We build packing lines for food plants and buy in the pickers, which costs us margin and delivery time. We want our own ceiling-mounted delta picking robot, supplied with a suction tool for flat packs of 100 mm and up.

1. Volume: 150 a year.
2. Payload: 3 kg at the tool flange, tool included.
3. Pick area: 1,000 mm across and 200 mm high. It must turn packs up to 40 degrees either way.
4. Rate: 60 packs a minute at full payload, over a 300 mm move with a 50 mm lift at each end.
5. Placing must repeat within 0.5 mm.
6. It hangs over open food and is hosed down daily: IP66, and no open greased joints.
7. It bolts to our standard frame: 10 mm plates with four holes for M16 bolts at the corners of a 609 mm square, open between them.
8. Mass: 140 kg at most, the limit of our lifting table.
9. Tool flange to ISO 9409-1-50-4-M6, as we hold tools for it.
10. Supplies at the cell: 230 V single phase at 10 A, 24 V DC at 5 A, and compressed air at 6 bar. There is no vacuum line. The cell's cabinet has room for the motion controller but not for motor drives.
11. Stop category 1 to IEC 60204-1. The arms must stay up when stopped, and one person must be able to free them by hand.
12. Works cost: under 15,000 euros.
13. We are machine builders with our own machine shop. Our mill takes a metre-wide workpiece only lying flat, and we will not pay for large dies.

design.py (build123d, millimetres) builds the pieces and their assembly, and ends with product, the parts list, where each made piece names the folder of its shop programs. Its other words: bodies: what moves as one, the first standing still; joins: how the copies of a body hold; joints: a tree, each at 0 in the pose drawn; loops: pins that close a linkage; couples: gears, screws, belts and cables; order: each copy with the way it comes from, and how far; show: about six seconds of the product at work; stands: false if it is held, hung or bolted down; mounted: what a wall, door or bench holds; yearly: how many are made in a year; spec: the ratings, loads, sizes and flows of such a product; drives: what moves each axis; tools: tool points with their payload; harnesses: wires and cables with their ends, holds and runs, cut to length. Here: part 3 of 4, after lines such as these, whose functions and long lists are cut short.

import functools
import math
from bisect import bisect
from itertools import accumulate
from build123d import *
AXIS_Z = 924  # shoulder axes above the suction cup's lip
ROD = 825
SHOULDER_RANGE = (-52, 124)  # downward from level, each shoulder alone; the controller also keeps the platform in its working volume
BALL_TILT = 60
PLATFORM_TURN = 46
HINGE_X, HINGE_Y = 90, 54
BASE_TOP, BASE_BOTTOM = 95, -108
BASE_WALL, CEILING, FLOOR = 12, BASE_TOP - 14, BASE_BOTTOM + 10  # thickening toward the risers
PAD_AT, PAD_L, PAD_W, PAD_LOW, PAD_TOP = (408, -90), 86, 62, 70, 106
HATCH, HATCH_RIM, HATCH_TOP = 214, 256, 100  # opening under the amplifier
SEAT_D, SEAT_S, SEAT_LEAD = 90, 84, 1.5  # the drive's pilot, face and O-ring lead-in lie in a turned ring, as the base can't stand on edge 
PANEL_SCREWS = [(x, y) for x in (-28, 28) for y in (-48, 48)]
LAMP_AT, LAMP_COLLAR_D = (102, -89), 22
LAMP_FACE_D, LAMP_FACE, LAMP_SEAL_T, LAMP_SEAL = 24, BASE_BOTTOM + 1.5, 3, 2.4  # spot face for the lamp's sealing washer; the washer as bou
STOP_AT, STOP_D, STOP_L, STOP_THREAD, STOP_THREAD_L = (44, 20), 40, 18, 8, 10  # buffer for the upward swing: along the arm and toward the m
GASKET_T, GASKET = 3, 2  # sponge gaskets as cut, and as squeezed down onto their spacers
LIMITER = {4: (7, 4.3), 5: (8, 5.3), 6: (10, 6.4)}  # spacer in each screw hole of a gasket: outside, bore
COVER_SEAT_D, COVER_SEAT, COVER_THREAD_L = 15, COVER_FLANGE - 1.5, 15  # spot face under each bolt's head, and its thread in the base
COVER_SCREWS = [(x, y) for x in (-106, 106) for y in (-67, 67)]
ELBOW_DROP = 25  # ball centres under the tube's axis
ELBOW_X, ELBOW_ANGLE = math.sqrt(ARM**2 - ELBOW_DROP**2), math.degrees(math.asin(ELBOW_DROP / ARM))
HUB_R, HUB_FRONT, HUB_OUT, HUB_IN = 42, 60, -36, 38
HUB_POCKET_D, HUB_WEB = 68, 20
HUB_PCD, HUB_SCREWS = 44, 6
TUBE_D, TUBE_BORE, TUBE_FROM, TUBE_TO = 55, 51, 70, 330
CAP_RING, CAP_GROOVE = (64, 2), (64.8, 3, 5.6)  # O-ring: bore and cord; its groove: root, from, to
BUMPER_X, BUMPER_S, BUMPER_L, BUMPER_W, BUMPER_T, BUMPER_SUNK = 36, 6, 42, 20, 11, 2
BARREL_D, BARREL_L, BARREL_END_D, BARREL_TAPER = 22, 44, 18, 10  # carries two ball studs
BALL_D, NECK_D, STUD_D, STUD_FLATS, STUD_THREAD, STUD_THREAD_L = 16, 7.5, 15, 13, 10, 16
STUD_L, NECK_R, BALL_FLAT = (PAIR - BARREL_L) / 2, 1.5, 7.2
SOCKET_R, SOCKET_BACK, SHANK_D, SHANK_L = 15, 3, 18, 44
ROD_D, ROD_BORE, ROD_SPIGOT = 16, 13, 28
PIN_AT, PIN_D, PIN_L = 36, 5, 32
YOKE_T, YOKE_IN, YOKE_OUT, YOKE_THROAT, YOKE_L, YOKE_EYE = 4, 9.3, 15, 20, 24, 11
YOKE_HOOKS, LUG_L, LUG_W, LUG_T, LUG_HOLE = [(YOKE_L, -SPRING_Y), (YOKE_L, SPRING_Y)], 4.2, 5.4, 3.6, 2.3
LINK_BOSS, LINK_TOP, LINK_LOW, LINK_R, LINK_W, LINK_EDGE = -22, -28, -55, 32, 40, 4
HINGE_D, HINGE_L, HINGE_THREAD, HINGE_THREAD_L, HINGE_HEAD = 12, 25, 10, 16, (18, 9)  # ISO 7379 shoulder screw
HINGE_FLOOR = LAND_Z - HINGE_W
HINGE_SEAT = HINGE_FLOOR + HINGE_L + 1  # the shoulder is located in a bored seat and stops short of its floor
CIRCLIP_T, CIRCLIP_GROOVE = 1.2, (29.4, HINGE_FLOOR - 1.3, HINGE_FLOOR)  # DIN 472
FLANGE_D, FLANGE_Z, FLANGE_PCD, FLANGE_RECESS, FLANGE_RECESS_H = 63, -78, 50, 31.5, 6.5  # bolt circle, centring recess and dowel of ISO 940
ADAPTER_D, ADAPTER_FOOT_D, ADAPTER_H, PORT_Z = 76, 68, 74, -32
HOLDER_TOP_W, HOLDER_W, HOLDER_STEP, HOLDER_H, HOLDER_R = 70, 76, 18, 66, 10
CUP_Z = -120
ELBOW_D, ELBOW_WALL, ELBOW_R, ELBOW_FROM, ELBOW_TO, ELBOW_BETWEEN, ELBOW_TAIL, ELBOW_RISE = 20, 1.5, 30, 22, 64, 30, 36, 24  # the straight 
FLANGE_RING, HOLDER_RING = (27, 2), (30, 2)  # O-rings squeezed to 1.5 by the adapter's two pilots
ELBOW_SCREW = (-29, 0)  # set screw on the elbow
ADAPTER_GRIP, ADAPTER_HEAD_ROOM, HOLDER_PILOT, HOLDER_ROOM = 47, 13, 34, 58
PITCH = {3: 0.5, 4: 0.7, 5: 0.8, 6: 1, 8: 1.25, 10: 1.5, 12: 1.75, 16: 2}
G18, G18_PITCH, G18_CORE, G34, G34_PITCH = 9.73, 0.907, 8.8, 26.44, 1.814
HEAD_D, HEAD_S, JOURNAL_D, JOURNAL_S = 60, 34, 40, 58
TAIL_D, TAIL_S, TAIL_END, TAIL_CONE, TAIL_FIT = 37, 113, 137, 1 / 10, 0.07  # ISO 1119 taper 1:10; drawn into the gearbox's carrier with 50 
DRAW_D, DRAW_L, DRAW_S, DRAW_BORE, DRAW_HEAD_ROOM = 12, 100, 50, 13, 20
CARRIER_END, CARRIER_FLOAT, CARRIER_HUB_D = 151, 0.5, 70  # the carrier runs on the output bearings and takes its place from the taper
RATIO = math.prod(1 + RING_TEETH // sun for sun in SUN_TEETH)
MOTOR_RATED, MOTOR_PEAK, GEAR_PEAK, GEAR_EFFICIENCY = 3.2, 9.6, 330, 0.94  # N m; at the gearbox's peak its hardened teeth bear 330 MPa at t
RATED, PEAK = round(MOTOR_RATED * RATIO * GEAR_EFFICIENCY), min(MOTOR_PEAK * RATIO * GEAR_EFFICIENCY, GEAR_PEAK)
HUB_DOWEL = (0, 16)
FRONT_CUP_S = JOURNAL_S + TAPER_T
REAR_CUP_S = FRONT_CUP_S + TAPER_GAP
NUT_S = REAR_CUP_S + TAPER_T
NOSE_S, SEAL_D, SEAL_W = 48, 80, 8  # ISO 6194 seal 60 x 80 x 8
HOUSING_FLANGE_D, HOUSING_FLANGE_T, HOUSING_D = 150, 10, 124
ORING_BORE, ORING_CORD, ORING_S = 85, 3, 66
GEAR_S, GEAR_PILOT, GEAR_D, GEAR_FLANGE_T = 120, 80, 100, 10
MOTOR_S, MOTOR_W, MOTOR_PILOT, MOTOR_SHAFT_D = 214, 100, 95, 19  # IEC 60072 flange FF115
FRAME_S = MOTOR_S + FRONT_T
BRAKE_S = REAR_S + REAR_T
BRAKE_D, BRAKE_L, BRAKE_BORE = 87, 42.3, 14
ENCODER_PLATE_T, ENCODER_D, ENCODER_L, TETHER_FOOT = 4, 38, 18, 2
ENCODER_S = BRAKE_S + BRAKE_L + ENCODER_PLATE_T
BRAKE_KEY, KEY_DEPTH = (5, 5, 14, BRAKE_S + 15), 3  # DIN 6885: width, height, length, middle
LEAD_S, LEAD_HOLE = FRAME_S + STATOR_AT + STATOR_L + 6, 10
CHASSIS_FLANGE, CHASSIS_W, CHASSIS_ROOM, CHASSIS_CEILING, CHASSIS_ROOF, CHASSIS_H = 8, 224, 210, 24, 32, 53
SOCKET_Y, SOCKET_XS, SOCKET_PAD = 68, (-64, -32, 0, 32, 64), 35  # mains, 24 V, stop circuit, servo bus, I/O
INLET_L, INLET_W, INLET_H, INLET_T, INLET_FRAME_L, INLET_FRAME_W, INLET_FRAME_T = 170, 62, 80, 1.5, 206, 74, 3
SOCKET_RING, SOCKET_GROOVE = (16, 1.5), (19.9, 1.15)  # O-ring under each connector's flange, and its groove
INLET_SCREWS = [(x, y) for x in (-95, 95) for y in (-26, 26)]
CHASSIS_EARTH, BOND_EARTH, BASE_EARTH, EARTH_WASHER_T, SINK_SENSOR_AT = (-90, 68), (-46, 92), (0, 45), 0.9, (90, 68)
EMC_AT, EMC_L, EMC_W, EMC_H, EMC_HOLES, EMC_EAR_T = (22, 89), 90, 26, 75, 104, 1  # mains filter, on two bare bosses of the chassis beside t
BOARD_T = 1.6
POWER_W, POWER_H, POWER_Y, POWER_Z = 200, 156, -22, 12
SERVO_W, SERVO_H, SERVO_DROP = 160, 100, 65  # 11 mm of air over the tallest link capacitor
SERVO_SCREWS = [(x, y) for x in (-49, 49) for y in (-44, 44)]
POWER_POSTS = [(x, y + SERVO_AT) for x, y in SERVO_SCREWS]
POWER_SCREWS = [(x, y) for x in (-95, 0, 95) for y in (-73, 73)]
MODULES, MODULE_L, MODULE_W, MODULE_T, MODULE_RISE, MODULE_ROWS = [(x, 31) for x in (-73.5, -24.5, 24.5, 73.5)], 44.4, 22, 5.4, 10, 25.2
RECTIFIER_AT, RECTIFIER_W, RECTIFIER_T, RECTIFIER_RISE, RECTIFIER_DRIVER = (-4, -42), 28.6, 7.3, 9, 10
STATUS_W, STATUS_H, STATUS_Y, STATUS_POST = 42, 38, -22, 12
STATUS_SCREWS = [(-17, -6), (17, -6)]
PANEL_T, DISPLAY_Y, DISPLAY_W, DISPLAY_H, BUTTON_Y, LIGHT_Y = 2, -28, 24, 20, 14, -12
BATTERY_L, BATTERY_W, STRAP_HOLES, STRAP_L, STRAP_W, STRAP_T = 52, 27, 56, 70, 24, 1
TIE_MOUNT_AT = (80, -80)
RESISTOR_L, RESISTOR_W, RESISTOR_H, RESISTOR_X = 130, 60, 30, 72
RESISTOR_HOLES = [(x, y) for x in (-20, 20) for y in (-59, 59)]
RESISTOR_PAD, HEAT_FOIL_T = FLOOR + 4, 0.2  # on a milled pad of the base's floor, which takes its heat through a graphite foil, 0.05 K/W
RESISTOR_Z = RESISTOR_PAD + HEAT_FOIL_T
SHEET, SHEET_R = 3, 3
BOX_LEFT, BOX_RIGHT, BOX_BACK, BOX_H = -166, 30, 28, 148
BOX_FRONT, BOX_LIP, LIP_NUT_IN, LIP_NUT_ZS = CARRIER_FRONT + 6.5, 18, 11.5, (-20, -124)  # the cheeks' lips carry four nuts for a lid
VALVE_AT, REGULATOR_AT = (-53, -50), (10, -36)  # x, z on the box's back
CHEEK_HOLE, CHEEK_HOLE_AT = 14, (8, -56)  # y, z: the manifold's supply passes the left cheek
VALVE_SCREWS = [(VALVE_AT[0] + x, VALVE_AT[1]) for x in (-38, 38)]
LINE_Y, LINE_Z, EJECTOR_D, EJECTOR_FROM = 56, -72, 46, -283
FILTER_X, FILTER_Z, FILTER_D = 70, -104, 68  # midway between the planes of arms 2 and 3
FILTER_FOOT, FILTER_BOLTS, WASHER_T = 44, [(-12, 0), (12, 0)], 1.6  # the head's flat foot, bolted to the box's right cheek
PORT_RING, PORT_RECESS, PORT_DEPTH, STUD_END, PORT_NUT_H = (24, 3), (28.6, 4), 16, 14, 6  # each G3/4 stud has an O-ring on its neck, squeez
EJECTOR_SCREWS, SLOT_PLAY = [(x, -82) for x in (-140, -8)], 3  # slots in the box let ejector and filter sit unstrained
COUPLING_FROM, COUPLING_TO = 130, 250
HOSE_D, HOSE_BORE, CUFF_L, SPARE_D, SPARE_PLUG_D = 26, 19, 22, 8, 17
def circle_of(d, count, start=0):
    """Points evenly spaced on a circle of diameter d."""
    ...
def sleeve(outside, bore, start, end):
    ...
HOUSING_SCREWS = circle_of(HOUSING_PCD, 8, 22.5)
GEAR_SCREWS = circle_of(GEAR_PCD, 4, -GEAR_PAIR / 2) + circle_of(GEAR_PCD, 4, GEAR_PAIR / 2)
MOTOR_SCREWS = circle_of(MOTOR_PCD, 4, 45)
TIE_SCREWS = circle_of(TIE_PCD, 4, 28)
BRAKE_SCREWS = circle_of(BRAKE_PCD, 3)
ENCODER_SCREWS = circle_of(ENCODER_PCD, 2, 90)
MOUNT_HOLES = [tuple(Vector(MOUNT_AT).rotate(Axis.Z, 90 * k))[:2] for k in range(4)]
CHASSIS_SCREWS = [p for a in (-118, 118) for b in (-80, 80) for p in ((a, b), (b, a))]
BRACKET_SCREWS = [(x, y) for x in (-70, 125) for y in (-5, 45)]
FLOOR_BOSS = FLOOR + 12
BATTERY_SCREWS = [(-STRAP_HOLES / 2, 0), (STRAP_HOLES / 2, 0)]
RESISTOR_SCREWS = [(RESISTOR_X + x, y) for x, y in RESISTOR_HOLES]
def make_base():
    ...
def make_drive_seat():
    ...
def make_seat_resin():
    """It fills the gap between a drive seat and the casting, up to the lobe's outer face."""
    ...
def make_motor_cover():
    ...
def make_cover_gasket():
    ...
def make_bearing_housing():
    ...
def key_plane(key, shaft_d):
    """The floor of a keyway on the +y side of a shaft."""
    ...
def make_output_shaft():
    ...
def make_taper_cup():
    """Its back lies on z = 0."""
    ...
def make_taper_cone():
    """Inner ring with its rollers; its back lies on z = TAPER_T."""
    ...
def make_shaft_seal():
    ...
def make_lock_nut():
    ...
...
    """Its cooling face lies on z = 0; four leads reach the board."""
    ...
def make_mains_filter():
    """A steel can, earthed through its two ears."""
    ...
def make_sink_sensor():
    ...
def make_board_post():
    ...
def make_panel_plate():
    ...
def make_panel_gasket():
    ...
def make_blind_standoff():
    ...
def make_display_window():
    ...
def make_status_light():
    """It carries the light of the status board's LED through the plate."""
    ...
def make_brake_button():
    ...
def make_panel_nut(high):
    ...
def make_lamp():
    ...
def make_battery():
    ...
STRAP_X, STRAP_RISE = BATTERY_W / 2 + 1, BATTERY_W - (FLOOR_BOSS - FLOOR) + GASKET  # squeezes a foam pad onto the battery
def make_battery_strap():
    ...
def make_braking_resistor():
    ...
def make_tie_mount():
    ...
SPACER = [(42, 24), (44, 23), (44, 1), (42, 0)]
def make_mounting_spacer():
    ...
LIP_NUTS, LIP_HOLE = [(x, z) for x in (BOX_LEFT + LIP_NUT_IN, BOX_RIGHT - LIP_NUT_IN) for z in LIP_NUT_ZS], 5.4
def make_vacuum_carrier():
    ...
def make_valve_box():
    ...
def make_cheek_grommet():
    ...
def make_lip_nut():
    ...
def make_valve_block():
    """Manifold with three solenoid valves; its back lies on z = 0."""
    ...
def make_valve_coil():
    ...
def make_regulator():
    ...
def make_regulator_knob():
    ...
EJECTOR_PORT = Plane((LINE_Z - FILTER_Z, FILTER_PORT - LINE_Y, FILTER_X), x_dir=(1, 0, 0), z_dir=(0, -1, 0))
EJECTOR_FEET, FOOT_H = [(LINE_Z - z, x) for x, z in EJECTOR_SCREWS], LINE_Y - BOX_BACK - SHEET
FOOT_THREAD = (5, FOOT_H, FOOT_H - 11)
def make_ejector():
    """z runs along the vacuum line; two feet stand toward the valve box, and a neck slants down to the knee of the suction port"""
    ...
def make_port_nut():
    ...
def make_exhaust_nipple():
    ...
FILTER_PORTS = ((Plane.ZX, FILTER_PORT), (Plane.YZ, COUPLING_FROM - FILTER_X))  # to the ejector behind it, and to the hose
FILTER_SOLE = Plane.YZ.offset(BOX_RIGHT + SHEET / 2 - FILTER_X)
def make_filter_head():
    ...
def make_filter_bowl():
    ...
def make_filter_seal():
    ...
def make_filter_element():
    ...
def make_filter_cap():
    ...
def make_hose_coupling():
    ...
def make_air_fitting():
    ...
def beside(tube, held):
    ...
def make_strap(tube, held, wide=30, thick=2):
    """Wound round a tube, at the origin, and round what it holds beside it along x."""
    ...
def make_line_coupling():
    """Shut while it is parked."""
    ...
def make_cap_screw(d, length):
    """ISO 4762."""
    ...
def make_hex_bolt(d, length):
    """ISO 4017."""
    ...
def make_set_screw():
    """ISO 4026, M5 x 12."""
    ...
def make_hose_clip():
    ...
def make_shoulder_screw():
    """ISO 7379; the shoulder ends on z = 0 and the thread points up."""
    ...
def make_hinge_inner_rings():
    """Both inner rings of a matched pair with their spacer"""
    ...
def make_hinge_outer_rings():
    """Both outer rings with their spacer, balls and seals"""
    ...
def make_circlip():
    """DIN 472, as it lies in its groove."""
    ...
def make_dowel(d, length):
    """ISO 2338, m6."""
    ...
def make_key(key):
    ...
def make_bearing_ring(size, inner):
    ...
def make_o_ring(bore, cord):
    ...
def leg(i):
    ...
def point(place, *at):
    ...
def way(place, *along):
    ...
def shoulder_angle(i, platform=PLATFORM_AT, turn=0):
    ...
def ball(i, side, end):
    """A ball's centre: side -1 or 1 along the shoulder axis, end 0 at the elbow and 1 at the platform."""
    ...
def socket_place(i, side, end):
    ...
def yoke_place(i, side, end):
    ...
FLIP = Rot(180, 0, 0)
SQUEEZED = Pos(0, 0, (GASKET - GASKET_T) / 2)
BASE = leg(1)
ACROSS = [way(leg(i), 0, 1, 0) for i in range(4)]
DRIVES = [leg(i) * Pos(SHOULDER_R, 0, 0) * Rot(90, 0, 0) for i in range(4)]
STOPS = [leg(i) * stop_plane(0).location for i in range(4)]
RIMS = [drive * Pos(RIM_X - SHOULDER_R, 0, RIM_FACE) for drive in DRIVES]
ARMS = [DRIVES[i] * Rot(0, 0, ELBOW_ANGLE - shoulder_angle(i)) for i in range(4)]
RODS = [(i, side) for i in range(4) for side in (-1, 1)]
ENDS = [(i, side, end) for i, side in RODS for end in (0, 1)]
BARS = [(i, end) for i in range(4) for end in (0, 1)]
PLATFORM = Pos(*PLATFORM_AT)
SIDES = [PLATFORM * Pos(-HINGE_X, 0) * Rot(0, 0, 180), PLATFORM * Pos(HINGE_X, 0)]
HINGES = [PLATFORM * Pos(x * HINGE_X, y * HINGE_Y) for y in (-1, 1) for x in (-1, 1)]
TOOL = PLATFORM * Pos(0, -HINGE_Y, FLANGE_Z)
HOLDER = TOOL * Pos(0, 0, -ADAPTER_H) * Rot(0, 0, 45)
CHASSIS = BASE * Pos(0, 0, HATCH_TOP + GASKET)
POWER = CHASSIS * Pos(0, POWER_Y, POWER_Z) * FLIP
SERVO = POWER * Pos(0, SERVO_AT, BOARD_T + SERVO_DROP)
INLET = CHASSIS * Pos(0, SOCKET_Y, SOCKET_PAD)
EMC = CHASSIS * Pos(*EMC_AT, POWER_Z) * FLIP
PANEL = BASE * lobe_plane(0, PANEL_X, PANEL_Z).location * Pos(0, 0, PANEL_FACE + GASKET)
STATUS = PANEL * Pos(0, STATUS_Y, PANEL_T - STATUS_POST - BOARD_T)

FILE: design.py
TIE_PLACES = [leg(i) * Pos(*TIE_MOUNT_AT, FLOOR_BOSS) for i in range(4)]
VACUUM = Pos(0, 0, AXIS_Z + BASE_BOTTOM)
VALVE_WALL = VACUUM * Pos(0, BOX_BACK, 0) * Rot(90, 0, 0)
LINE = VACUUM * Pos(0, LINE_Y, LINE_Z) * Rot(0, 90, 0)
HOSE_TAILS = [TOOL * Pos(0, 0, PORT_Z) * ELBOW_MOUTH.location, LINE * Pos(0, 0, EJECTOR_FROM - 40) * FLIP]
FILTER = VACUUM * Pos(FILTER_X, 0, FILTER_Z)
SUCTION = VACUUM * Pos(0, 0, FILTER_Z) * Rot(0, 90, 0)
FILTER_FIXINGS = [FILTER * FILTER_SOLE.location * Pos(y, z, -SHEET) * FLIP for y, z in FILTER_BOLTS]
HOSE_STRAP = socket_place(1, 1, 0) * Pos(383, 0, 0) * Rot(0, 90, 0) * Rot(0, 0, 90)
LINE_STRAP, SPARE_STRAP = (socket_place(0, -1, 0) * Pos(along, 0, 0) * Rot(0, 90, 0) for along in (192, 377))
LINE_PLUG = LINE_STRAP * Pos(beside(ROD_D, SPARE_PLUG_D), 0, 0)
ARM_TIES = [ARMS[0] * Pos(along, 0, 0) * Rot(0, 90, 0) * Rot(0, 0, 90) for along in (170, 250)]


def on(places, points, z=0, turn=Location()):
    """A place at each of the points, at a height over each of the places."""
    return [place * Pos(x, y, z) * turn for place in places for x, y in points]


def set_out(piece, places):
    return [place * piece for place in places]


HERE = [(0, 0)]
EARTH_PLACES = on(DRIVES, MOTOR_EARTH, BRAKE_S) + on([CHASSIS], [CHASSIS_EARTH], POWER_Z, FLIP) + on([BASE], [BASE_EARTH], FLOOR_BOSS) + on([CHASSIS], [BOND_EARTH], POWER_Z, FLIP)
EMC_FIXINGS = on([EMC], EMC_EARS, EMC_EAR_T)  # they earth the filter's can, and are locked like the earth screws

if __name__ == "__main__":
    assembly = Compound(children=[
        BASE * make_base(),  # Base-1
        *set_out(make_mounting_spacer(), on([BASE], MOUNT_HOLES, PAD_TOP)),  # Mounting spacer
        *set_out(make_hex_bolt(16, 55), on([BASE], MOUNT_HOLES, PAD_TOP + SPACER[0][1])),  # Mounting bolt
        *set_out(make_cover_gasket(), [rim * SQUEEZED for rim in RIMS]),  # Cover gasket
        *set_out(sleeve(*LIMITER[6], 0, GASKET), on(RIMS, COVER_SCREWS)),  # Cover spacer
        *set_out(make_motor_cover(), on(RIMS, HERE, GASKET, Rot(0, -90, 0) * Rot(-90, 0, 0))),  # Motor cover
        *set_out(make_hex_bolt(6, 20), on(RIMS, COVER_SCREWS, GASKET + COVER_SEAT)),  # Cover bolt
        *set_out(make_stop_buffer(), STOPS),  # Stop buffer
        *set_out(make_drive_seat(), DRIVES),  # Drive seat
        *set_out(make_seat_resin(), DRIVES),  # Seat resin
        *set_out(make_bearing_housing(), DRIVES),  # Bearing housing
        *set_out(make_o_ring(ORING_BORE, ORING_CORD), on(DRIVES, HERE, ORING_S)),  # Housing O-ring
        *set_out(make_cap_screw(6, 30), on(DRIVES, HOUSING_SCREWS, SEAT_S + HOUSING_FLANGE_T)),  # Housing screw
        *set_out(make_shaft_seal(), on(DRIVES, HERE, NOSE_S + 1)),  # Output seal
        *set_out(make_taper_cup(), on(DRIVES, HERE, FRONT_CUP_S, FLIP) + on(DRIVES, HERE, REAR_CUP_S)),  # Taper bearing cup
        *set_out(make_taper_cone(), on(ARMS, HERE, FRONT_CUP_S, FLIP) + on(ARMS, HERE, REAR_CUP_S)),  # Taper bearing cone
        *set_out(make_output_shaft(), ARMS),  # Output shaft
        *set_out(make_lock_nut(), on(ARMS, HERE, NUT_S)),  # Lock nut
        *set_out(make_cap_screw(DRAW_D, DRAW_L), on(ARMS, HERE, DRAW_S, FLIP)),  # Draw bolt
        *set_out(make_gearbox_case(), DRIVES),  # Gearbox case
        *set_out(make_gearbox_carrier(), ARMS),  # Gearbox carrier
        *set_out(make_gearbox_sun(), DRIVES),  # Gearbox sun
        *set_out(make_cap_screw(6, 20), on(DRIVES, GEAR_SCREWS, GEAR_S + GEAR_FLANGE_T)),  # Gearbox screw
        *set_out(make_front_shield(), DRIVES),  # Front shield
        *set_out(make_motor_frame(), DRIVES),  # Motor frame
        *set_out(make_rear_shield(), DRIVES),  # Rear shield
        *set_out(make_cap_screw(6, 25), on(DRIVES, MOTOR_SCREWS, FRAME_S)),  # Motor screw
        *set_out(make_cap_screw(4, 95), on(DRIVES, TIE_SCREWS, BRAKE_S)),  # Tie screw
        *set_out(make_stator(), DRIVES),  # Stator
        *set_out(make_windings(), DRIVES),  # Stator windings
        *set_out(make_rotor(), DRIVES),  # Rotor
        *set_out(make_motor_shaft(), DRIVES),  # Motor shaft
        *set_out(make_cap_screw(5, 16), on(DRIVES, HERE, 0, CLAMP_SCREW.location)),  # Clamp screw
        *set_out(make_key(BRAKE_KEY), on(DRIVES, HERE, 0, key_plane(BRAKE_KEY, BRAKE_BORE).location)),  # Brake key
        *set_out(make_bearing_ring(FRONT_BEARING, True), on(DRIVES, HERE, FRONT_BEARING_S)),  # Front bearing inner ring
        *set_out(make_bearing_ring(FRONT_BEARING, False), on(DRIVES, HERE, FRONT_BEARING_S)),  # Front bearing outer ring
        *set_out(make_bearing_ring(REAR_BEARING, True), on(DRIVES, HERE, REAR_BEARING_S)),  # Rear bearing inner ring
        *set_out(make_bearing_ring(REAR_BEARING, False), on(DRIVES, HERE, REAR_BEARING_S)),  # Rear bearing outer ring
        *set_out(sleeve(REAR_BEARING[1] - 0.6, 33, -0.15, WAVE_T + 0.15), on(DRIVES, HERE, WAVE_S)),  # Wave washer
        *set_out(make_lead_bush(), on(DRIVES, [(-MOTOR_W / 2, 0)], LEAD_S, Rot(0, 90, 0))),  # Lead grommet
        *set_out(make_brake_body(), on(DRIVES, HERE, BRAKE_S)),  # Brake body
        *set_out(make_brake_disc(), on(DRIVES, HERE, BRAKE_S)),  # Brake disc
        *set_out(make_encoder_plate(), on(DRIVES, HERE, BRAKE_S + BRAKE_L)),  # Encoder plate
        *set_out(make_cap_screw(4, 55), on(DRIVES, BRAKE_SCREWS, ENCODER_S)),  # Brake screw
        *set_out(make_encoder(), on(DRIVES, HERE, ENCODER_S)),  # Encoder
        *set_out(make_encoder_disc(), on(DRIVES, HERE, ENCODER_S)),  # Encoder disc
        *set_out(make_cap_screw(3, 5), on(DRIVES, ENCODER_SCREWS, ENCODER_S + TETHER_FOOT)),  # Encoder screw

        *set_out(sleeve(7.6, 4.1, 0, EARTH_WASHER_T), EARTH_PLACES + EMC_FIXINGS),  # Earth lock washer
        *set_out(make_cap_screw(4, 8), on(EARTH_PLACES, HERE, EARTH_WASHER_T)),  # Earth screw
        *set_out(make_arm_hub(), ARMS),  # Arm hub
        *set_out(make_dowel(6, 20), on(ARMS, [HUB_DOWEL], HEAD_S - 10)),  # Hub dowel
        *set_out(sleeve(16, 8.4, 0, 1.6), on(ARMS, circle_of(HUB_PCD, HUB_SCREWS), HUB_WEB, FLIP)),  # Hub washer
        *set_out(make_cap_screw(8, 25), on(ARMS, circle_of(HUB_PCD, HUB_SCREWS), HUB_WEB - 1.6, FLIP)),  # Hub screw
        *set_out(make_o_ring(*CAP_RING), on(ARMS, HERE, HUB_OUT + sum(CAP_GROOVE[1:]) / 2)),  # Cap O-ring
        *set_out(make_hub_cap(), on(ARMS, HERE, HUB_OUT)),  # Hub cap
        *set_out(make_bumper(), on(ARMS, [(BUMPER_X, BUMPER_SUNK - HUB_R)], BUMPER_S, Rot(90, 0, 0))),  # Bumper
        *set_out(sleeve(TUBE_D, TUBE_BORE, TUBE_FROM, TUBE_TO), on(ARMS, HERE, 0, Rot(0, 90, 0))),  # Arm tube
        *set_out(make_crosshead(), on(ARMS, [(TUBE_TO, 0)])),  # Crosshead
        *set_out(make_ball_stud(), [Plane(ball(i, side, end), z_dir=ACROSS[i] * side).location for i, side, end in ENDS]),  # Ball stud
        *set_out(make_socket(), [socket_place(*end) for end in ENDS]),  # Socket
        *set_out(make_insert(), [socket_place(*end) for end in ENDS]),  # Socket insert
        *set_out(make_dowel(PIN_D, PIN_L), on([socket_place(*end) for end in ENDS], [(PIN_AT, PIN_L / 2)], 0, Rot(90, 0, 0))),  # Yoke pin
        *set_out(sleeve(ROD_D, ROD_BORE, SHANK_L, ROD - SHANK_L), [socket_place(*rod, 0) * Rot(0, 90, 0) for rod in RODS]),  # Rod tube
        *set_out(make_yoke(), [yoke_place(*end) for end in ENDS]),  # Yoke
        *set_out(make_spring(), on([yoke_place(i, -1, end) for i, end in BARS], YOKE_HOOKS, 0, Rot(0, 90, 0))),  # Spring
        *set_out(make_side_member(), SIDES),  # Side member
        PLATFORM * Pos(0, -HINGE_Y) * make_flange_link(),  # Flange link-1
        PLATFORM * Pos(0, HINGE_Y) * make_rear_link(),  # Rear link-1
        *set_out(make_hinge_inner_rings(), on(HINGES, HERE, HINGE_FLOOR)),  # Hinge bearing inner rings
        *set_out(make_hinge_outer_rings(), on(HINGES, HERE, HINGE_FLOOR)),  # Hinge bearing outer rings
        *set_out(make_circlip(), on(HINGES, HERE, HINGE_FLOOR - CIRCLIP_T)),  # Hinge circlip
        *set_out(make_shoulder_screw(), on(HINGES, HERE, HINGE_FLOOR + HINGE_L)),  # Hinge screw
        PLATFORM * Pos(0, -HINGE_Y, LINK_BOSS) * make_air_fitting(),  # Air fitting-1
        TOOL * Pos(*FLANGE_DOWEL, -6) * make_dowel(6, 16),  # Flange dowel-1
        TOOL * Pos(0, 0, FLANGE_RECESS_H - 0.75) * make_o_ring(*FLANGE_RING),  # Flange O-ring-1
        TOOL * make_tool_adapter(),  # Tool adapter-1
        *set_out(sleeve(12, 6.4, 0, 1.6), on([TOOL], FLANGE_SCREWS, -ADAPTER_GRIP, FLIP)),  # Adapter washer
        *set_out(make_cap_screw(6, 60), on([TOOL], FLANGE_SCREWS, -ADAPTER_GRIP - 1.6, FLIP)),  # Adapter screw
        TOOL * Pos(0, 0, PORT_Z) * make_hose_elbow(),  # Hose elbow-1
        TOOL * Pos(*ELBOW_SCREW, PORT_Z + ELBOW_D / 2 + 12) * make_set_screw(),  # Elbow set screw-1
        *set_out(sleeve(HOSE_D + 0.6, ELBOW_D - 0.4, -CUFF_L, 0), HOSE_TAILS),  # Hose end
        *set_out(make_hose_clip(), on(HOSE_TAILS, HERE, -CUFF_L / 2)),  # Hose clip
        HOLDER * Pos(0, 0, -3.75) * make_o_ring(*HOLDER_RING),  # Holder O-ring-1
        HOLDER * make_cup_holder(),  # Cup holder-1
        *set_out(sleeve(10, 5.3, 0, 1), on([HOLDER], FLANGE_SCREWS, -HOLDER_STEP, FLIP)),  # Holder washer
        *set_out(make_cap_screw(5, 30), on([HOLDER], FLANGE_SCREWS, -HOLDER_STEP - 1, FLIP)),  # Holder screw
        HOLDER * Pos(0, 0, CUP_Z + ADAPTER_H) * make_suction_cup(),  # Suction cup-1
        BASE * Pos(0, 0, HATCH_TOP) * SQUEEZED * make_chassis_gasket(),  # Chassis gasket-1
        *set_out(sleeve(*LIMITER[5], 0, GASKET), on([BASE], CHASSIS_SCREWS, HATCH_TOP)),  # Chassis spacer
        CHASSIS * make_chassis(),  # Amplifier chassis-1
        *set_out(make_cap_screw(5, 20), on([CHASSIS], CHASSIS_SCREWS, CHASSIS_FLANGE)),  # Chassis screw
        *set_out(make_power_module(), on([POWER], MODULES, -MODULE_RISE)),  # Power module
        *set_out(make_cap_screw(3, 10), on([POWER], MODULE_SCREWS, MODULE_T - MODULE_RISE)),  # Module screw
        POWER * Pos(*RECTIFIER_AT, -RECTIFIER_RISE) * make_rectifier(),  # Rectifier-1
        POWER * Pos(*RECTIFIER_AT, RECTIFIER_T - RECTIFIER_RISE) * sleeve(9, 4.3, 0, 0.8),  # Rectifier washer-1
        POWER * Pos(*RECTIFIER_AT, RECTIFIER_T - RECTIFIER_RISE + 0.8) * make_cap_screw(4, 14),  # Rectifier screw-1
        CHASSIS * Pos(*SINK_SENSOR_AT, POWER_Z) * FLIP * make_sink_sensor(),  # Heat sink sensor-1
        EMC * make_mains_filter(),  # Mains filter-1
        *set_out(make_cap_screw(4, 8), on(EMC_FIXINGS, HERE, EARTH_WASHER_T)),  # Mains filter screw
        POWER * make_power_board(),  # Power board-1
        *set_out(make_board_post(), on([POWER], POWER_POSTS, BOARD_T)),  # Board post
        SERVO * make_servo_board(),  # Servo board-1
        *set_out(make_cap_screw(4, 8), on([SERVO], SERVO_SCREWS, BOARD_T) + on([POWER], POWER_SCREWS, BOARD_T)),  # Board screw
        CHASSIS * Pos(*SOCKETS[0], SOCKET_PAD) * make_panel_inlet(circle_of(5.8, 4)[:3]),  # Mains inlet-1
        CHASSIS * Pos(*SOCKETS[1], SOCKET_PAD) * make_panel_inlet(circle_of(5.8, 4, 45)),  # DC supply inlet-1
        CHASSIS * Pos(*SOCKETS[2], SOCKET_PAD) * make_panel_socket(circle_of(5.5, 7) + HERE),  # Stop connector-1
        CHASSIS * Pos(*SOCKETS[3], SOCKET_PAD) * make_panel_socket(circle_of(5, 4, 45) + HERE),  # Bus connector-1
        CHASSIS * Pos(*SOCKETS[4], SOCKET_PAD) * make_panel_socket(circle_of(5, 4, 45)),  # Signal connector-1
        *set_out(make_o_ring(*SOCKET_RING), on([CHASSIS], SOCKETS, SOCKET_PAD + SOCKET_GROOVE[1] / 2)),  # Connector O-ring
        INLET * SQUEEZED * make_inlet_gasket(),  # Inlet gasket-1
        *set_out(sleeve(*LIMITER[4], 0, GASKET), on([INLET], INLET_SCREWS) + on([PANEL], PANEL_SCREWS, -GASKET)),  # Small spacer
        INLET * Pos(0, 0, GASKET) * make_inlet_frame(),  # Inlet frame-1
        INLET * Pos(0, 0, GASKET + INLET_FRAME_T + INLET_H) * FLIP * make_inlet_box(),  # Inlet box-1
        *set_out(make_inlet_wall(), on([INLET], [(0, INLET_W / 2), (0, -INLET_INSIDE / 2)], GASKET + INLET_FRAME_T, Rot(90, 0, 0))),  # Inlet wall
        INLET * Pos(0, 0, GASKET + INLET_FRAME_T + INLET_H) * make_sealing_block(),  # Sealing block-1
        *set_out(make_cap_screw(4, 10), on([INLET], INLET_SCREWS, GASKET + INLET_FRAME_T)),  # Inlet screw
        PANEL * Pos(0, 0, -GASKET) * SQUEEZED * make_panel_gasket(),  # Panel gasket-1
        PANEL * make_panel_plate(),  # Panel plate-1
        *set_out(make_hex_bolt(4, 10), on([PANEL], PANEL_SCREWS, PANEL_T)),  # Panel bolt
        PANEL * Pos(0, DISPLAY_Y, -0.5) * make_display_window(),  # Display window-1
        PANEL * Pos(0, LIGHT_Y, PANEL_T) * make_status_light(),  # Light pipe-1
        PANEL * Pos(0, BUTTON_Y, PANEL_T) * make_brake_button(),  # Brake button-1
        PANEL * Pos(0, BUTTON_Y, 0) * FLIP * make_panel_nut(2.5),  # Button nut-1
        *set_out(make_blind_standoff(), on([STATUS], STATUS_SCREWS, BOARD_T + STATUS_POST, FLIP)),  # Panel standoff
        STATUS * make_status_board(),  # Status board-1
        *set_out(make_cap_screw(3, 6), on([STATUS], STATUS_SCREWS, 0, FLIP)),  # Status screw
        BASE * Pos(*LAMP_AT, LAMP_FACE - LAMP_SEAL) * make_lamp(),  # Power lamp-1
        BASE * Pos(*LAMP_AT, LAMP_FACE - LAMP_SEAL / 2) * sleeve(LAMP_COLLAR_D, 16, -LAMP_SEAL_T / 2, LAMP_SEAL_T / 2),  # Lamp seal-1
        BASE * Pos(*LAMP_AT, FLOOR) * make_panel_nut(4),  # Lamp nut-1
        BASE * Pos(RESISTOR_X, 0, RESISTOR_PAD) * flat_piece(RESISTOR_W, RESISTOR_L, 5, HEAT_FOIL_T, 4.5, RESISTOR_HOLES),  # Thermal pad-1
        BASE * Pos(RESISTOR_X, 0, RESISTOR_Z) * make_braking_resistor(),  # Braking resistor-1
        *set_out(make_cap_screw(4, 8), on([BASE], RESISTOR_SCREWS, RESISTOR_Z + 2)),  # Resistor screw
        BASE * Pos(0, 0, FLOOR) * make_battery(),  # Battery-1
        BASE * Pos(0, 0, FLOOR_BOSS + STRAP_RISE - GASKET_T) * flat_piece(STRAP_W, STRAP_W, 1, GASKET_T),  # Battery pad-1
        BASE * Pos(0, 0, FLOOR_BOSS) * make_battery_strap(),  # Battery strap-1
        *set_out(make_tie_mount(), TIE_PLACES),  # Tie mount
        *set_out(make_cap_screw(4, 10), on(TIE_PLACES, HERE, 3) + on([BASE], BATTERY_SCREWS, FLOOR_BOSS + STRAP_T)),  # Floor screw
        VACUUM * make_vacuum_carrier(),  # Vacuum carrier-1
        VACUUM * make_valve_box(),  # Valve box-1
        VACUUM * Pos(BOX_LEFT, *CHEEK_HOLE_AT) * Rot(0, 90, 0) * make_cheek_grommet(),  # Cheek grommet-1
        *set_out(make_lip_nut(), on([VACUUM * Rot(90, 0, 0)], LIP_NUTS, SHEET / 2 - BOX_FRONT)),  # Lip nut
        *set_out(make_hex_bolt(8, 16), on([VACUUM], BRACKET_SCREWS, -SHEET, FLIP)),  # Carrier bolt
        VALVE_WALL * Pos(*VALVE_AT) * make_valve_block(),  # Valve block-1
        *set_out(make_valve_coil(), on([VALVE_WALL * Pos(*VALVE_AT)], [(-20, 0), (0, 0), (20, 0)])),  # Valve coil
        VALVE_WALL * Pos(*REGULATOR_AT) * make_regulator(),  # Regulator-1
        VALVE_WALL * Pos(*REGULATOR_AT) * make_regulator_knob(),  # Regulator knob-1
        *set_out(make_cap_screw(5, 12), on([VALVE_WALL], VALVE_SCREWS + [REGULATOR_AT], -SHEET, FLIP) + on([VALVE_WALL], EJECTOR_SCREWS)),  # Valve screw
        LINE * make_ejector(),  # Ejector-1
        LINE * Pos(0, 0, EJECTOR_FROM) * make_exhaust_nipple(),  # Exhaust nipple-1
        LINE * EJECTOR_PORT.location * make_port_nut(),  # Port nut-1
        *set_out(make_o_ring(*PORT_RING), [FILTER * plane.offset(mouth - PORT_RECESS[1] / 2).location for plane, mouth in FILTER_PORTS]),  # Port O-ring
        FILTER * make_filter_head(),  # Filter head-1
        *set_out(sleeve(12, 6.4, 0, WASHER_T), FILTER_FIXINGS),  # Filter washer
        *set_out(make_hex_bolt(6, 16), on(FILTER_FIXINGS, HERE, WASHER_T)),  # Filter bolt
        FILTER * make_filter_bowl(),  # Filter bowl-1
        FILTER * make_filter_seal(),  # Filter seal-1
        FILTER * make_filter_element(),  # Filter element-1
        FILTER * make_filter_cap(),  # Filter cap-1
        SUCTION * Pos(0, 0, COUPLING_FROM) * make_hose_coupling(),  # Hose coupling-1
        HOSE_STRAP * make_strap(ROD_D, HOSE_D),  # Hose strap-1
        LINE_STRAP * make_strap(ROD_D, SPARE_PLUG_D),  # Line strap-1
        LINE_PLUG * make_line_coupling(),  # Line coupling-1
        SPARE_STRAP * sleeve(ROD_D + 4, ROD_D, -15, 15),  # Spare strap-1
        *set_out(make_strap(TUBE_D, SPARE_D, 7.6, 1.6), ARM_TIES),  # Arm tie
    ])


# ---- Product
def made(material, finish, *names):
    return {name: {"folder": name.lower().replace(" ", "_"), "material": material, "finish": finish} for name in names}


def unit(name, material, finish, grams, *threads, **more):
    return {"bought": name, "material": material, "finish": finish, "grams": grams, **({"threads": [t for group in threads for t in group]} if threads else {}), **more}


def thread(male, d, start, end, points=HERE, plane=Plane.XY, pitch=None):
    return [{"male": male, "d": d, "pitch": pitch or PITCH[d], "from": plane.from_local_coords((x, y, start)), "to": plane.from_local_coords((x, y, end))} for x, y in points]


def of(name, i=0, each=1):
    """The i-th set of copies of a piece."""
    return [f"{name}-{i * each + k + 1}" for k in range(each)]


def one_each(i, *names):
    return [f"{name}-{i + 1}" for name in names]


def at_end(name, i, side, end):
    return f"{name}-{ENDS.index((i, side, end)) + 1}"


def rod_name(i, side):
    return f"rod {i + 1}{'ab'[side > 0]}"


def bar_name(i, end):
    return f"{('elbow', 'wrist')[end]} springs {i + 1}"


GEARBOX = f"planetary gearbox {GEAR_D} mm, two stages, {RATIO}:1, 180 N m rated, {GEAR_PEAK} N m peak, 550 N m in an emergency, clamp hub in, taper bore out"
MOTOR = f"frameless servo motor 85 x 40, 230 V, 1 kW, {MOTOR_RATED} N m at 3000 rpm, {MOTOR_PEAK} N m peak, 6000 rpm at most, with winding sensor"  # wound for 0.6 N m an ampere, 218 V at top speed
BRAKE = "spring-applied brake 4 N m, 24 V, bore 14, 87 x 42.3, flange"
ENCODER = "absolute multi-turn hollow-shaft encoder 38 mm with spring tether, 17 bit, RS-485, 5 V"  # it reports the winding's temperature, and keeps its turn count for an hour unplugged
TAPER = "taper roller bearing 32008, 40 x 68 x 19"
HINGE_PAIR = "matched pair of sealed stainless angular-contact ball bearings 7001, back to back on spacers, preloaded, 12 x 28 x 21"
VALVES = "manifold with three 2/2 solenoid valves, normally closed, 24 V 1 W"  # vacuum, blow-off and a spare; shut, the blow-off line lets no air in
REGULATOR = "miniature pressure regulator, 8 bar"
VACUUM_FILTER = "vacuum filter G3/4 with clear bowl and a mounting foot with two M6 inserts"
CAST, BAR, STAINLESS, SHEET_STEEL = "aluminium A356", "aluminium 6061-T6", "stainless steel 316", "stainless steel 304"

pieces = {
    **made(CAST, "white paint", "Base", "Motor cover"),
    **made(CAST, "black paint", "Amplifier chassis"),
    **made(CAST, "nickel", "Arm hub", "Crosshead", "Side member"),
    **made(BAR, "nickel", "Flange link", "Rear link"),
    **made(BAR, "aluminium", "Front shield", "Rear shield", "Drive seat"),
    **made("aluminium 6063-T6", "aluminium", "Motor frame"),
    **made("steel C45", "nickel", "Bearing housing"),
    **made("alloy steel 42CrMo4", "steel", "Motor shaft"),
    **made("stainless steel 420", "stainless steel", "Output shaft"),
    **made("stainless steel 420", "stainless steel", "Ball stud"),  # tempered bar, QT800; ball and neck hardened to 50 HRC
    **made(STAINLESS, "stainless steel", "Socket"),
    **made(SHEET_STEEL, "stainless steel", "Mounting spacer", "Encoder plate", "Spring", "Hose elbow", "Inlet frame", "Inlet box", "Inlet wall", "Panel plate", "Battery strap", "Vacuum carrier", "Valve box"),
    **made("acetal (POM)", "black plastic", "Hub cap", "Tool adapter", "Cup holder"),
    **made("acetal (POM)", "white plastic", "Socket insert", "Yoke"),  # the inserts in a PTFE-filled bearing grade, friction 0.12
    **made("foam", "white plastic", "Cover gasket", "Chassis gasket", "Inlet gasket", "Panel gasket"),  # closed-cell silicone sponge
    **made("TPU", "#d2b23c plastic", "Bumper"),  # 95 Shore A
    **made("PC", "clear", "Display window"),
    **made("FR4", "green", "Power board", "Servo board", "Status board"),
    **{name: {"bought": size} for name, size in {
        "Housing screw": "ISO4762 M6x30", "Gearbox screw": "ISO4762 M6x20", "Motor screw": "ISO4762 M6x25", "Tie screw": "ISO4762 M4x95", "Brake screw": "ISO4762 M4x55",
        "Encoder screw": "ISO4762 M3x5", "Earth screw": "ISO4762 M4x8", "Hub screw": "ISO4762 M8x25", "Module screw": "ISO4762 M3x10", "Board screw": "ISO4762 M4x8",
        "Status screw": "ISO4762 M3x6", "Floor screw": "ISO4762 M4x10", "Resistor screw": "ISO4762 M4x8", "Hub dowel": "ISO2338 6x20", "Hub washer": "ISO7089 M8",
        "Draw bolt": "ISO4762 M12x100", "Mains filter screw": "ISO4762 M4x8", "Clamp screw": "ISO4762 M5x16", "Rectifier screw": "ISO4762 M4x14", "Rectifier washer": "ISO7089 M4",
        "Front bearing inner ring": "BEARING 6204", "Front bearing outer ring": "BEARING 6204", "Rear bearing inner ring": "BEARING 6203", "Rear bearing outer ring": "BEARING 6203"}.items()},
    **{name: {"bought": size, "material": STAINLESS, "finish": "stainless steel"} for name, size in {
        "Mounting bolt": "ISO4017 M16x55", "Cover bolt": "ISO4017 M6x20", "Panel bolt": "ISO4017 M4x10", "Carrier bolt": "ISO4017 M8x16", "Adapter screw": "ISO4762 M6x60", "Holder screw": "ISO4762 M5x30",
        "Chassis screw": "ISO4762 M5x20", "Inlet screw": "ISO4762 M4x10", "Valve screw": "ISO4762 M5x12", "Yoke pin": "ISO2338 5x32", "Flange dowel": "ISO2338 6x16",
        "Elbow set screw": "ISO4026 M5x12", "Adapter washer": "ISO7089 M6", "Holder washer": "ISO7089 M5", "Filter bolt": "ISO4017 M6x16", "Filter washer": "ISO7089 M6"}.items()},
    "Stop buffer": unit("urethane stop buffer 40 x 18 with M8 stud, 90 Shore A", "TPU", "black rubber", 45, thread(True, STOP_THREAD, 0, -8)),
    **{name: {"bought": f"ORING {bore}x{cord}", "material": "rubber FKM"} for name, (bore, cord) in {
        "Housing O-ring": (ORING_BORE, ORING_CORD), "Cap O-ring": CAP_RING, "Flange O-ring": FLANGE_RING, "Holder O-ring": HOLDER_RING, "Connector O-ring": SOCKET_RING, "Port O-ring": PORT_RING}.items()},
    **{name: unit(f"plain spacer {outside} x {bore} x {GASKET}", STAINLESS, "stainless steel", 0.5) for name, (outside, bore) in {
        "Cover spacer": LIMITER[6], "Chassis spacer": LIMITER[5], "Small spacer": LIMITER[4]}.items()},
    "Panel standoff": unit("blind self-clinching standoff M3 x 12, hardened, for stainless sheet", "stainless steel 420", "stainless steel", 1, thread(False, 3, STATUS_POST, STATUS_POST - 6.5)),
    "Seat resin": unit("aluminium-filled epoxy chocking resin, pourable, for 120 C", "epoxy resin", "grey plastic", 75),
    "Output seal": unit("rotary shaft seal 60 x 80 x 8, type AS, FKM", "rubber FKM", "black rubber", 39),
    "Taper bearing cup": unit(TAPER, "bearing steel 100Cr6", "ground steel", 89),
    "Taper bearing cone": unit(TAPER, "bearing steel 100Cr6", "ground steel", 181),
    "Lock nut": unit("bearing nut M40x1.5 with locking friction ring, KM8 outline", "steel C45", "blackened steel", 85, thread(False, JOURNAL_D, 0, 9, pitch=1.5)),
    "Brake key": unit("parallel key DIN 6885 A 5x5x14", "steel C45", "steel", 3),
    "Gearbox case": unit(GEARBOX, "alloy steel 42CrMo4", "blackened steel", 2540, thread(False, 6, MOTOR_S, MOTOR_S - 16, MOTOR_SCREWS)),
    "Gearbox carrier": unit(GEARBOX, "case-hardening steel 16MnCr5", "steel", 2370, thread(False, DRAW_D, TAIL_END + 1, CARRIER_END)),
    "Gearbox sun": unit(GEARBOX, "case-hardening steel 16MnCr5", "steel", 220, thread(False, *CLAMP_THREAD, plane=CLAMP_SCREW)),
    "Stator": unit(MOTOR, "laminated silicon steel", "steel", 880),
    "Stator windings": unit(MOTOR, "copper, potted", "copper", 480),
    "Rotor": unit(MOTOR, "steel ring with neodymium magnets", "nickel", 390),
    "Wave washer": unit("bearing preload wave washer 39.4 x 33", "spring steel", "blackened steel", 2, flexible=True),
    "Lead grommet": unit("rubber lead grommet 10 x 7.5", "rubber", "black rubber", 1),
    "Brake body": unit(BRAKE, "mild steel S235", "zinc steel", 1083),
    "Brake disc": unit(BRAKE, "steel hub, aluminium disc with linings", "black linings", 80),
    "Encoder": unit(ENCODER, "PBT-GF30", "black plastic", 30),
    "Encoder disc": unit(ENCODER, "stainless steel 303", "steel", 10),
    "Arm tube": unit("carbon fibre tube 55 x 51, 260 long", "carbon fibre", "black plastic", 135),
    "Rod tube": unit("carbon fibre tube 16 x 13, 737 long", "carbon fibre", "black plastic", 78),
    "Hinge bearing inner rings": unit(HINGE_PAIR, "stainless steel 420", "ground steel", 20),
    "Hinge bearing outer rings": unit(HINGE_PAIR, "stainless steel 420", "ground steel", 35),
    "Hinge circlip": unit("internal circlip DIN 472 28 x 1.2", "stainless spring steel 301", "stainless steel", 2, flexible=True),
    "Hinge screw": unit("shoulder screw ISO 7379 12 x 25, M10", STAINLESS, "stainless steel", 48, thread(True, HINGE_THREAD, 0, HINGE_THREAD_L)),
    "Air fitting": unit("push-in fitting G1/8 for 6 mm tube", "brass C360", "nickel", 10, thread(True, G18, 0, -6, pitch=G18_PITCH)),
    "Power module": unit("three-phase IGBT module STGIPS30C60, 600 V 30 A", "PBT-GF30", "black plastic", 14),
    "Rectifier": unit("bridge rectifier KBPC2506W, 600 V 25 A", "PBT-GF30", "black plastic", 18),
    "Mains filter": unit("two-stage mains EMC filter for servo drives, 250 V 10 A, common-mode chokes with X2 and Y2 capacitors, with leads", "steel DC01", "zinc steel", 330),
    "Heat sink sensor": unit("screw-in NTC sensor 10k, M4, with leads", "brass C360", "nickel", 3, thread(True, 4, 0, -6)),
    "Board post": unit("hexagon standoff M4 x 65, male and female", "brass C360", "nickel", 20, thread(True, 4, 0, -8), thread(False, 4, SERVO_DROP, SERVO_DROP - 10)),
    **{name: unit(kind, "brass C360", "nickel", 24, thread(True, 16, 0, -10, pitch=1.5)) for name, kind in {
        "Mains inlet": "M12 S-coded mains inlet, male, 2 + PE, 230 V 12 A", "DC supply inlet": "M12 T-coded DC supply inlet, male, 24 V 12 A",
        "Stop connector": "M12 A-coded panel socket, 8 pins, 2 A", "Bus connector": "M12 B-coded panel socket, 5 pins, 4 A", "Signal connector": "M12 A-coded panel socket, 4 pins, 4 A"}.items()},
    "Sealing block": unit("split cable entry block 146 x 26 for five cables with plugs", "rubber EPDM", "blue plastic", 60),
    "Brake button": unit("sealed push button 16 mm, 24 V 2 A", STAINLESS, "chrome", 18, thread(True, 16, 0, -14, pitch=1)),
    "Earth lock washer": unit("spring lock washer M4, DIN 127 B, 4.1 x 7.6 x 0.9", "spring steel", "zinc steel", 0.2),
    "Lamp nut": unit("hex lock nut M16x1.5, 19 across flats, 4 high", "brass C360", "nickel", 4, thread(False, 16, 0, 4, pitch=1.5)),
    "Button nut": unit("hex lock nut M16x1, 19 across flats, 2.5 high", "brass C360", "nickel", 2, thread(False, 16, 0, 2.5, pitch=1)),
    "Power lamp": unit("sealed LED signal lamp M16, IP67, amber, 24 V 20 mA", "PC", "#d8651c plastic", 12, thread(True, 16, 0, 20, pitch=1.5)),
    "Lamp seal": unit("flat sealing washer 22 x 16 x 3", "rubber EPDM", "black rubber", 0.6),
    "Light pipe": unit("panel light pipe 4 mm with domed lens", "PC", "dark grey plastic", 0.2),
    "Thermal pad": unit("graphite thermal pad 130 x 60 x 0.2", "graphite", "dark grey plastic", 2),
    "Cheek grommet": unit("rubber grommet 14 x 9 for 3 mm sheet", "rubber EPDM", "black rubber", 1),
    "Battery": unit("lithium battery pack 3.6 V 8.5 Ah, primary, with fuse and leads", "PVC", "blue plastic", 60),
    "Tie mount": unit("screw-down cable tie mount", "PA6", "white plastic", 2),
    "Lip nut": unit("self-clinching nut M4, hardened, for stainless sheet", "stainless steel 17-4PH", "stainless steel", 1, thread(False, 4, 2, -2.2)),
    "Valve block": unit(VALVES, BAR, "aluminium", 260, thread(False, 5, 0, 12, [(x - VALVE_AT[0], 0) for x, _ in VALVE_SCREWS])),
    "Valve coil": unit(VALVES, "PBT-GF30", "black plastic", 30),
    "Regulator": unit(REGULATOR, "PA6-GF30", "black plastic", 60, thread(False, 5, 0, 12)),
    "Regulator knob": unit(REGULATOR, "acetal (POM)", "#3f8fdc plastic", 10),
    "Ejector": unit("multistage vacuum ejector G3/4, 6 bar", BAR, "black paint", 600, *[thread(True, G34, *span, plane=EJECTOR_PORT, pitch=G34_PITCH) for span in ((-PORT_NUT_H - 1, 0), (PORT_RECESS[1], STUD_END))],
                    thread(False, G34, EJECTOR_FROM, EJECTOR_FROM + PORT_DEPTH, pitch=G34_PITCH), thread(False, *FOOT_THREAD, EJECTOR_FEET, Plane.XZ)),
    "Port nut": unit("hex lock nut G3/4, 32 across flats, 6 high", STAINLESS, "stainless steel", 16, thread(False, G34, 0, -PORT_NUT_H, pitch=G34_PITCH)),
    "Exhaust nipple": unit("hose nipple G3/4 for 19 mm hose", "brass C360", "brass", 110, thread(True, G34, 0, 13, pitch=G34_PITCH)),
    "Filter head": unit(VACUUM_FILTER, "PP", "black plastic", 170, thread(False, 6, 0, 14, FILTER_BOLTS, FILTER_SOLE),
                        *[thread(False, G34, mouth - PORT_RECESS[1], mouth - PORT_DEPTH, plane=plane, pitch=G34_PITCH) for plane, mouth in FILTER_PORTS]),
    "Filter seal": unit(VACUUM_FILTER, "rubber NBR", "black rubber", 2),
    "Filter bowl": unit(VACUUM_FILTER, "PC", "clear", 110),
    "Filter element": unit(VACUUM_FILTER, "HDPE", "white plastic", 25),
    "Filter cap": unit(VACUUM_FILTER, "PP", "#a3202c plastic", 60),
    "Hose coupling": unit("quick coupling G3/4 for 26 mm hose", "PP", "#6f8fd8 plastic", 120, thread(True, G34, -PORT_RECESS[1], -STUD_END, pitch=G34_PITCH)),
    "Hose end": unit("clear PU hose 26 x 19", "TPU", "clear", 7),
    "Hose clip": unit("stepless ear clamp 27, 7 wide", SHEET_STEEL, "stainless steel", 4),
    "Braking resistor": unit("aluminium-housed braking resistor 15 ohm 200 W, 130 x 60 x 30, with leads and a 90 C thermal switch", BAR, "aluminium", 380),
    "Battery pad": unit("self-adhesive foam pad 24 x 24 x 3", "foam", "black rubber", 1),
    "Suction cup": unit("square bellows suction cup 80 x 80 with grooved collar, food-grade silicone", "silicone", "#2f66c0 plastic", 120),
    "Line strap": unit("hook-and-loop strap 30 mm, short", "fabric", "#7f9be0 plastic", 4),
    "Spare strap": unit("hook-and-loop strap 30 mm", "fabric", "#7f9be0 plastic", 6),
    "Line coupling": unit("self-closing coupling plug for 8 mm tube", "brass C360", "nickel", 45),
    "Arm tie": unit("cable tie 7.6 x 300", "PA6", "white plastic", 4),
    "Hose strap": unit("hook-and-loop strap 30 mm", "fabric", "#4a72c4 plastic", 6),
}

pieces["Ball stud"]["threads"] = thread(True, STUD_THREAD, -STUD_L - 3, -STUD_L - STUD_THREAD_L)
pieces["Crosshead"]["threads"] = thread(False, STUD_THREAD, -BARREL_L / 2, BARREL_L / 2, [(ELBOW_X - TUBE_TO, -ELBOW_DROP)])
pieces["Side member"]["threads"] = [t for end in (1, -1) for t in thread(False, STUD_THREAD, -BARREL_L / 2, BARREL_L / 2, plane=barrel_plane(end))] + thread(False, HINGE_THREAD, HINGE_SEAT, HINGE_SEAT + HINGE_THREAD_L + 2.5, SIDE_HINGES)

bodies = {"base": ["Base-1"]}
joints, loops, joins, couples, drives = [], [], [], [], []
SIDE_OF = ("left side", "right side", "right side", "left side")
for i in range(4):
    n, pose = i + 1, shoulder_angle(i)
    bodies[f"arm {n}"] = [*one_each(i, "Output shaft", "Taper bearing cone", "Lock nut", "Draw bolt", "Gearbox carrier", "Arm hub", "Hub dowel", "Hub cap", "Cap O-ring", "Bumper", "Arm tube", "Crosshead"),
                          *of("Taper bearing cone", i + 4), *of("Hub screw", i, HUB_SCREWS), *of("Hub washer", i, HUB_SCREWS), at_end("Ball stud", i, -1, 0), at_end("Ball stud", i, 1, 0)]
    bodies[f"rotor {n}"] = one_each(i, "Motor shaft", "Rotor", "Gearbox sun", "Clamp screw", "Brake key", "Front bearing inner ring", "Rear bearing inner ring", "Brake disc", "Encoder disc")
    joints += [{"name": f"shoulder {n}", "type": "hinge", "on": "base", "moves": f"arm {n}", "at": point(DRIVES[i], 0, 0, FRONT_CUP_S), "axis": ACROSS[i], "range": [round(limit - pose, 1) for limit in SHOULDER_RANGE]},
               {"name": f"motor {n}", "type": "hinge", "on": "base", "moves": f"rotor {n}", "at": point(DRIVES[i], 0, 0, FRAME_S), "axis": ACROSS[i]}]
    couples.append({"follows": f"motor {n}", "drive": f"shoulder {n}", "ratio": RATIO, "between": one_each(i, "Gearbox sun", "Gearbox carrier"), "unit": True})
    drives.append({"joint": f"shoulder {n}", "by": one_each(i, "Stator", "Rotor"), "rated": RATED, "peak": PEAK, "speed": 900, "brake": True})  # 120 and 330 N m; the gearbox limits the peak
    joins += [[*one_each(i, a, b), how] for a, b, how in (
        ("Drive seat", "Seat resin", "glue"), ("Output seal", "Bearing housing", "press"), ("Taper bearing cup", "Bearing housing", "press"), ("Taper bearing cone", "Output shaft", "press"), ("Hub dowel", "Output shaft", "press"),
        ("Stator", "Motor frame", "glue"), ("Rotor", "Motor shaft", "glue"), ("Front bearing inner ring", "Motor shaft", "press"), ("Rear bearing inner ring", "Motor shaft", "press"),
        ("Front bearing outer ring", "Front shield", "press"), ("Lead grommet", "Motor frame", "press"),
        ("Gearbox carrier", "Output shaft", "press"), ("Gearbox sun", "Motor shaft", "clamp"),
        ("Hub cap", "Arm hub", "press"), ("Bumper", "Arm hub", "glue"), ("Arm tube", "Arm hub", "glue"), ("Arm tube", "Crosshead", "glue"))]
    joins.append([f"Seat resin-{n}", "Base-1", "glue"])
    joins.append([*one_each(i, "Encoder disc", "Motor shaft"), "glue"])
    joins += [[screw, f"{held}-{n}", "glue"] for name, count, held in (("Hub screw", HUB_SCREWS, "Output shaft"), ("Brake screw", 3, "Rear shield"), ("Draw bolt", 1, "Gearbox carrier")) for screw in of(name, i, count)]  # thread locker
    joins += [[f"Taper bearing cup-{n + 4}", f"Bearing housing-{n}", "press"], [f"Taper bearing cone-{n + 4}", f"Output shaft-{n}", "press"]]
for k, (i, side) in enumerate(RODS):
    rod = rod_name(i, side)
    bodies[rod] = [f"Rod tube-{k + 1}", *[at_end(name, i, side, end) for name in ("Socket", "Socket insert", "Yoke pin") for end in (0, 1)]]
    joints.append({"name": f"elbow {rod[4:]}", "type": "ball", "on": f"arm {i + 1}", "moves": rod, "at": ball(i, side, 0), "axis": ACROSS[i], "range": [-BALL_TILT, BALL_TILT]})
    if k:
        loops.append({"between": [SIDE_OF[i], rod], "type": "ball", "at": ball(i, side, 1)})
    for end in (0, 1):
        socket = at_end("Socket", i, side, end)
        joins += [[f"Rod tube-{k + 1}", socket, "glue"], [at_end("Socket insert", i, side, end), socket, "press"], [at_end("Yoke pin", i, side, end), socket, "press"]]
        joins.append([at_end("Ball stud", i, side, end), f"Side member-{1 + (SIDE_OF[i] == 'right side')}" if end else f"Crosshead-{i + 1}", "glue"])  # thread locker; tightened to 25 N m
for k, (i, end) in enumerate(BARS):
    yokes, pins = [at_end("Yoke", i, side, end) for side in (-1, 1)], [yoke_place(i, side, end) for side in (-1, 1)]
    bodies[bar_name(i, end)] = [*yokes, *of("Spring", k, 2)]  # the springs keep their fitted length in every pose, so they move as one with their yokes
    joints.append({"name": f"yoke {k + 1}", "type": "hinge", "on": rod_name(i, -1), "moves": bar_name(i, end), "at": pins[0].position, "axis": way(pins[0], 0, 1, 0)})  # swings only as far as the balls tilt
    loops.append({"between": [bar_name(i, end), rod_name(i, 1)], "at": point(pins[1], 0, (YOKE_IN + YOKE_OUT) / 2, 0), "axis": way(pins[1], 0, 1, 0)})
    joins += [[spring, yoke, "linked"] for spring in of("Spring", k, 2) for yoke in yokes]
for k, name in enumerate(("left side", "right side")):
    bodies[name] = [f"Side member-{k + 1}", *[copy for hinge in (k, k + 2) for copy in one_each(hinge, "Hinge screw", "Hinge bearing inner rings")],
                    *[at_end("Ball stud", i, side, 1) for i, side in RODS if SIDE_OF[i] == name]]
bodies["flange link"] = [*one_each(0, "Flange link", "Air fitting", "Flange dowel", "Tool adapter", "Hose elbow", "Cup holder", "Suction cup"), *of("Hinge bearing outer rings", 0, 2), *of("Hinge circlip", 0, 2),
                         *one_each(0, "Flange O-ring", "Holder O-ring", "Elbow set screw", "Hose end", "Hose clip"),
                         *[copy for name in ("Adapter screw", "Adapter washer", "Holder screw", "Holder washer") for copy in of(name, 0, 4)]]
bodies["rear link"] = ["Rear link-1", *of("Hinge bearing outer rings", 1, 2), *of("Hinge circlip", 1, 2)]
bodies["rod 2b"].append("Hose strap-1")
bodies["rod 1a"] += one_each(0, "Line strap", "Line coupling", "Spare strap")
bodies["arm 1"] += of("Arm tie", 0, 2)
Z = Vector(0, 0, 1)
joints += [{"name": "wrist", "type": "ball", "on": "rod 1a", "moves": "left side", "at": ball(0, -1, 1), "axis": ACROSS[0], "range": [-BALL_TILT, BALL_TILT]},
           {"name": "tool turn", "type": "hinge", "on": "left side", "moves": "flange link", "at": point(HINGES[0], 0, 0, LINK_TOP), "axis": Z, "range": [-PLATFORM_TURN, PLATFORM_TURN]},
           {"name": "right hinge", "type": "hinge", "on": "flange link", "moves": "right side", "at": point(HINGES[1], 0, 0, LINK_TOP), "axis": Z, "range": [-PLATFORM_TURN, PLATFORM_TURN]},
           {"name": "rear hinge", "type": "hinge", "on": "left side", "moves": "rear link", "at": point(HINGES[2], 0, 0, LINK_TOP), "axis": Z, "range": [-PLATFORM_TURN, PLATFORM_TURN]}]
loops.append({"between": ["rear link", "right side"], "at": point(HINGES[3], 0, 0, LINK_TOP), "axis": Z})
joins += [*[[f"Hinge bearing outer rings-{k + 1}", "Rear link-1" if k > 1 else "Flange link-1", "press"] for k in range(4)],
          *[[f"Hinge screw-{k + 1}", f"Side member-{k % 2 + 1}", "glue"] for k in range(4)], *[[screw, "Flange link-1", "glue"] for screw in of("Adapter screw", 0, 4)],  # thread locker
          ["Flange dowel-1", "Flange link-1", "press"], ["Hose elbow-1", "Tool adapter-1", "press"], ["Suction cup-1", "Cup holder-1", "press"],
          *[[module, "Power board-1", "solder"] for module in [*of("Power module", 0, 4), "Rectifier-1"]], *[[post, "Panel plate-1", "press"] for post in of("Panel standoff", 0, 2)],
          ["Inlet box-1", "Inlet frame-1", "weld"], *[[wall, other, "weld"] for wall in of("Inlet wall", 0, 2) for other in ("Inlet box-1", "Inlet frame-1")], ["Valve box-1", "Vacuum carrier-1", "weld"],  # TIG, unbroken seams, ground smooth
          ["Hose end-1", "Hose elbow-1", "press"], ["Hose end-2", "Exhaust nipple-1", "press"], *[[*one_each(k, "Hose clip", "Hose end"), "clamp"] for k in (0, 1)],
          *[[nut, "Valve box-1", "press"] for nut in of("Lip nut", 0, 4)], ["Regulator knob-1", "Regulator-1", "press"], ["Sealing block-1", "Inlet box-1", "press"], ["Display window-1", "Panel plate-1", "glue"], ["Battery pad-1", "Battery strap-1", "glue"],
          ["Light pipe-1", "Panel plate-1", "glue"],  # bedded in silicone, which seals it
          ["Hose strap-1", "Rod tube-4", "tie"], ["Line strap-1", "Rod tube-1", "tie"], ["Line strap-1", "Line coupling-1", "tie"], ["Spare strap-1", "Rod tube-1", "tie"],
          *[[tie, "Arm tube-1", "tie"] for tie in of("Arm tie", 0, 2)]]


# ---- Order of assembly
def put(copies, coming=None, travel=30):
    return {"put": [copies] if isinstance(copies, str) else copies, **({"from": coming, "travel": travel} if coming else {})}


def group(name, steps, coming, travel):
    return [{"group": name, "steps": steps}, put("@" + name, coming, travel)]
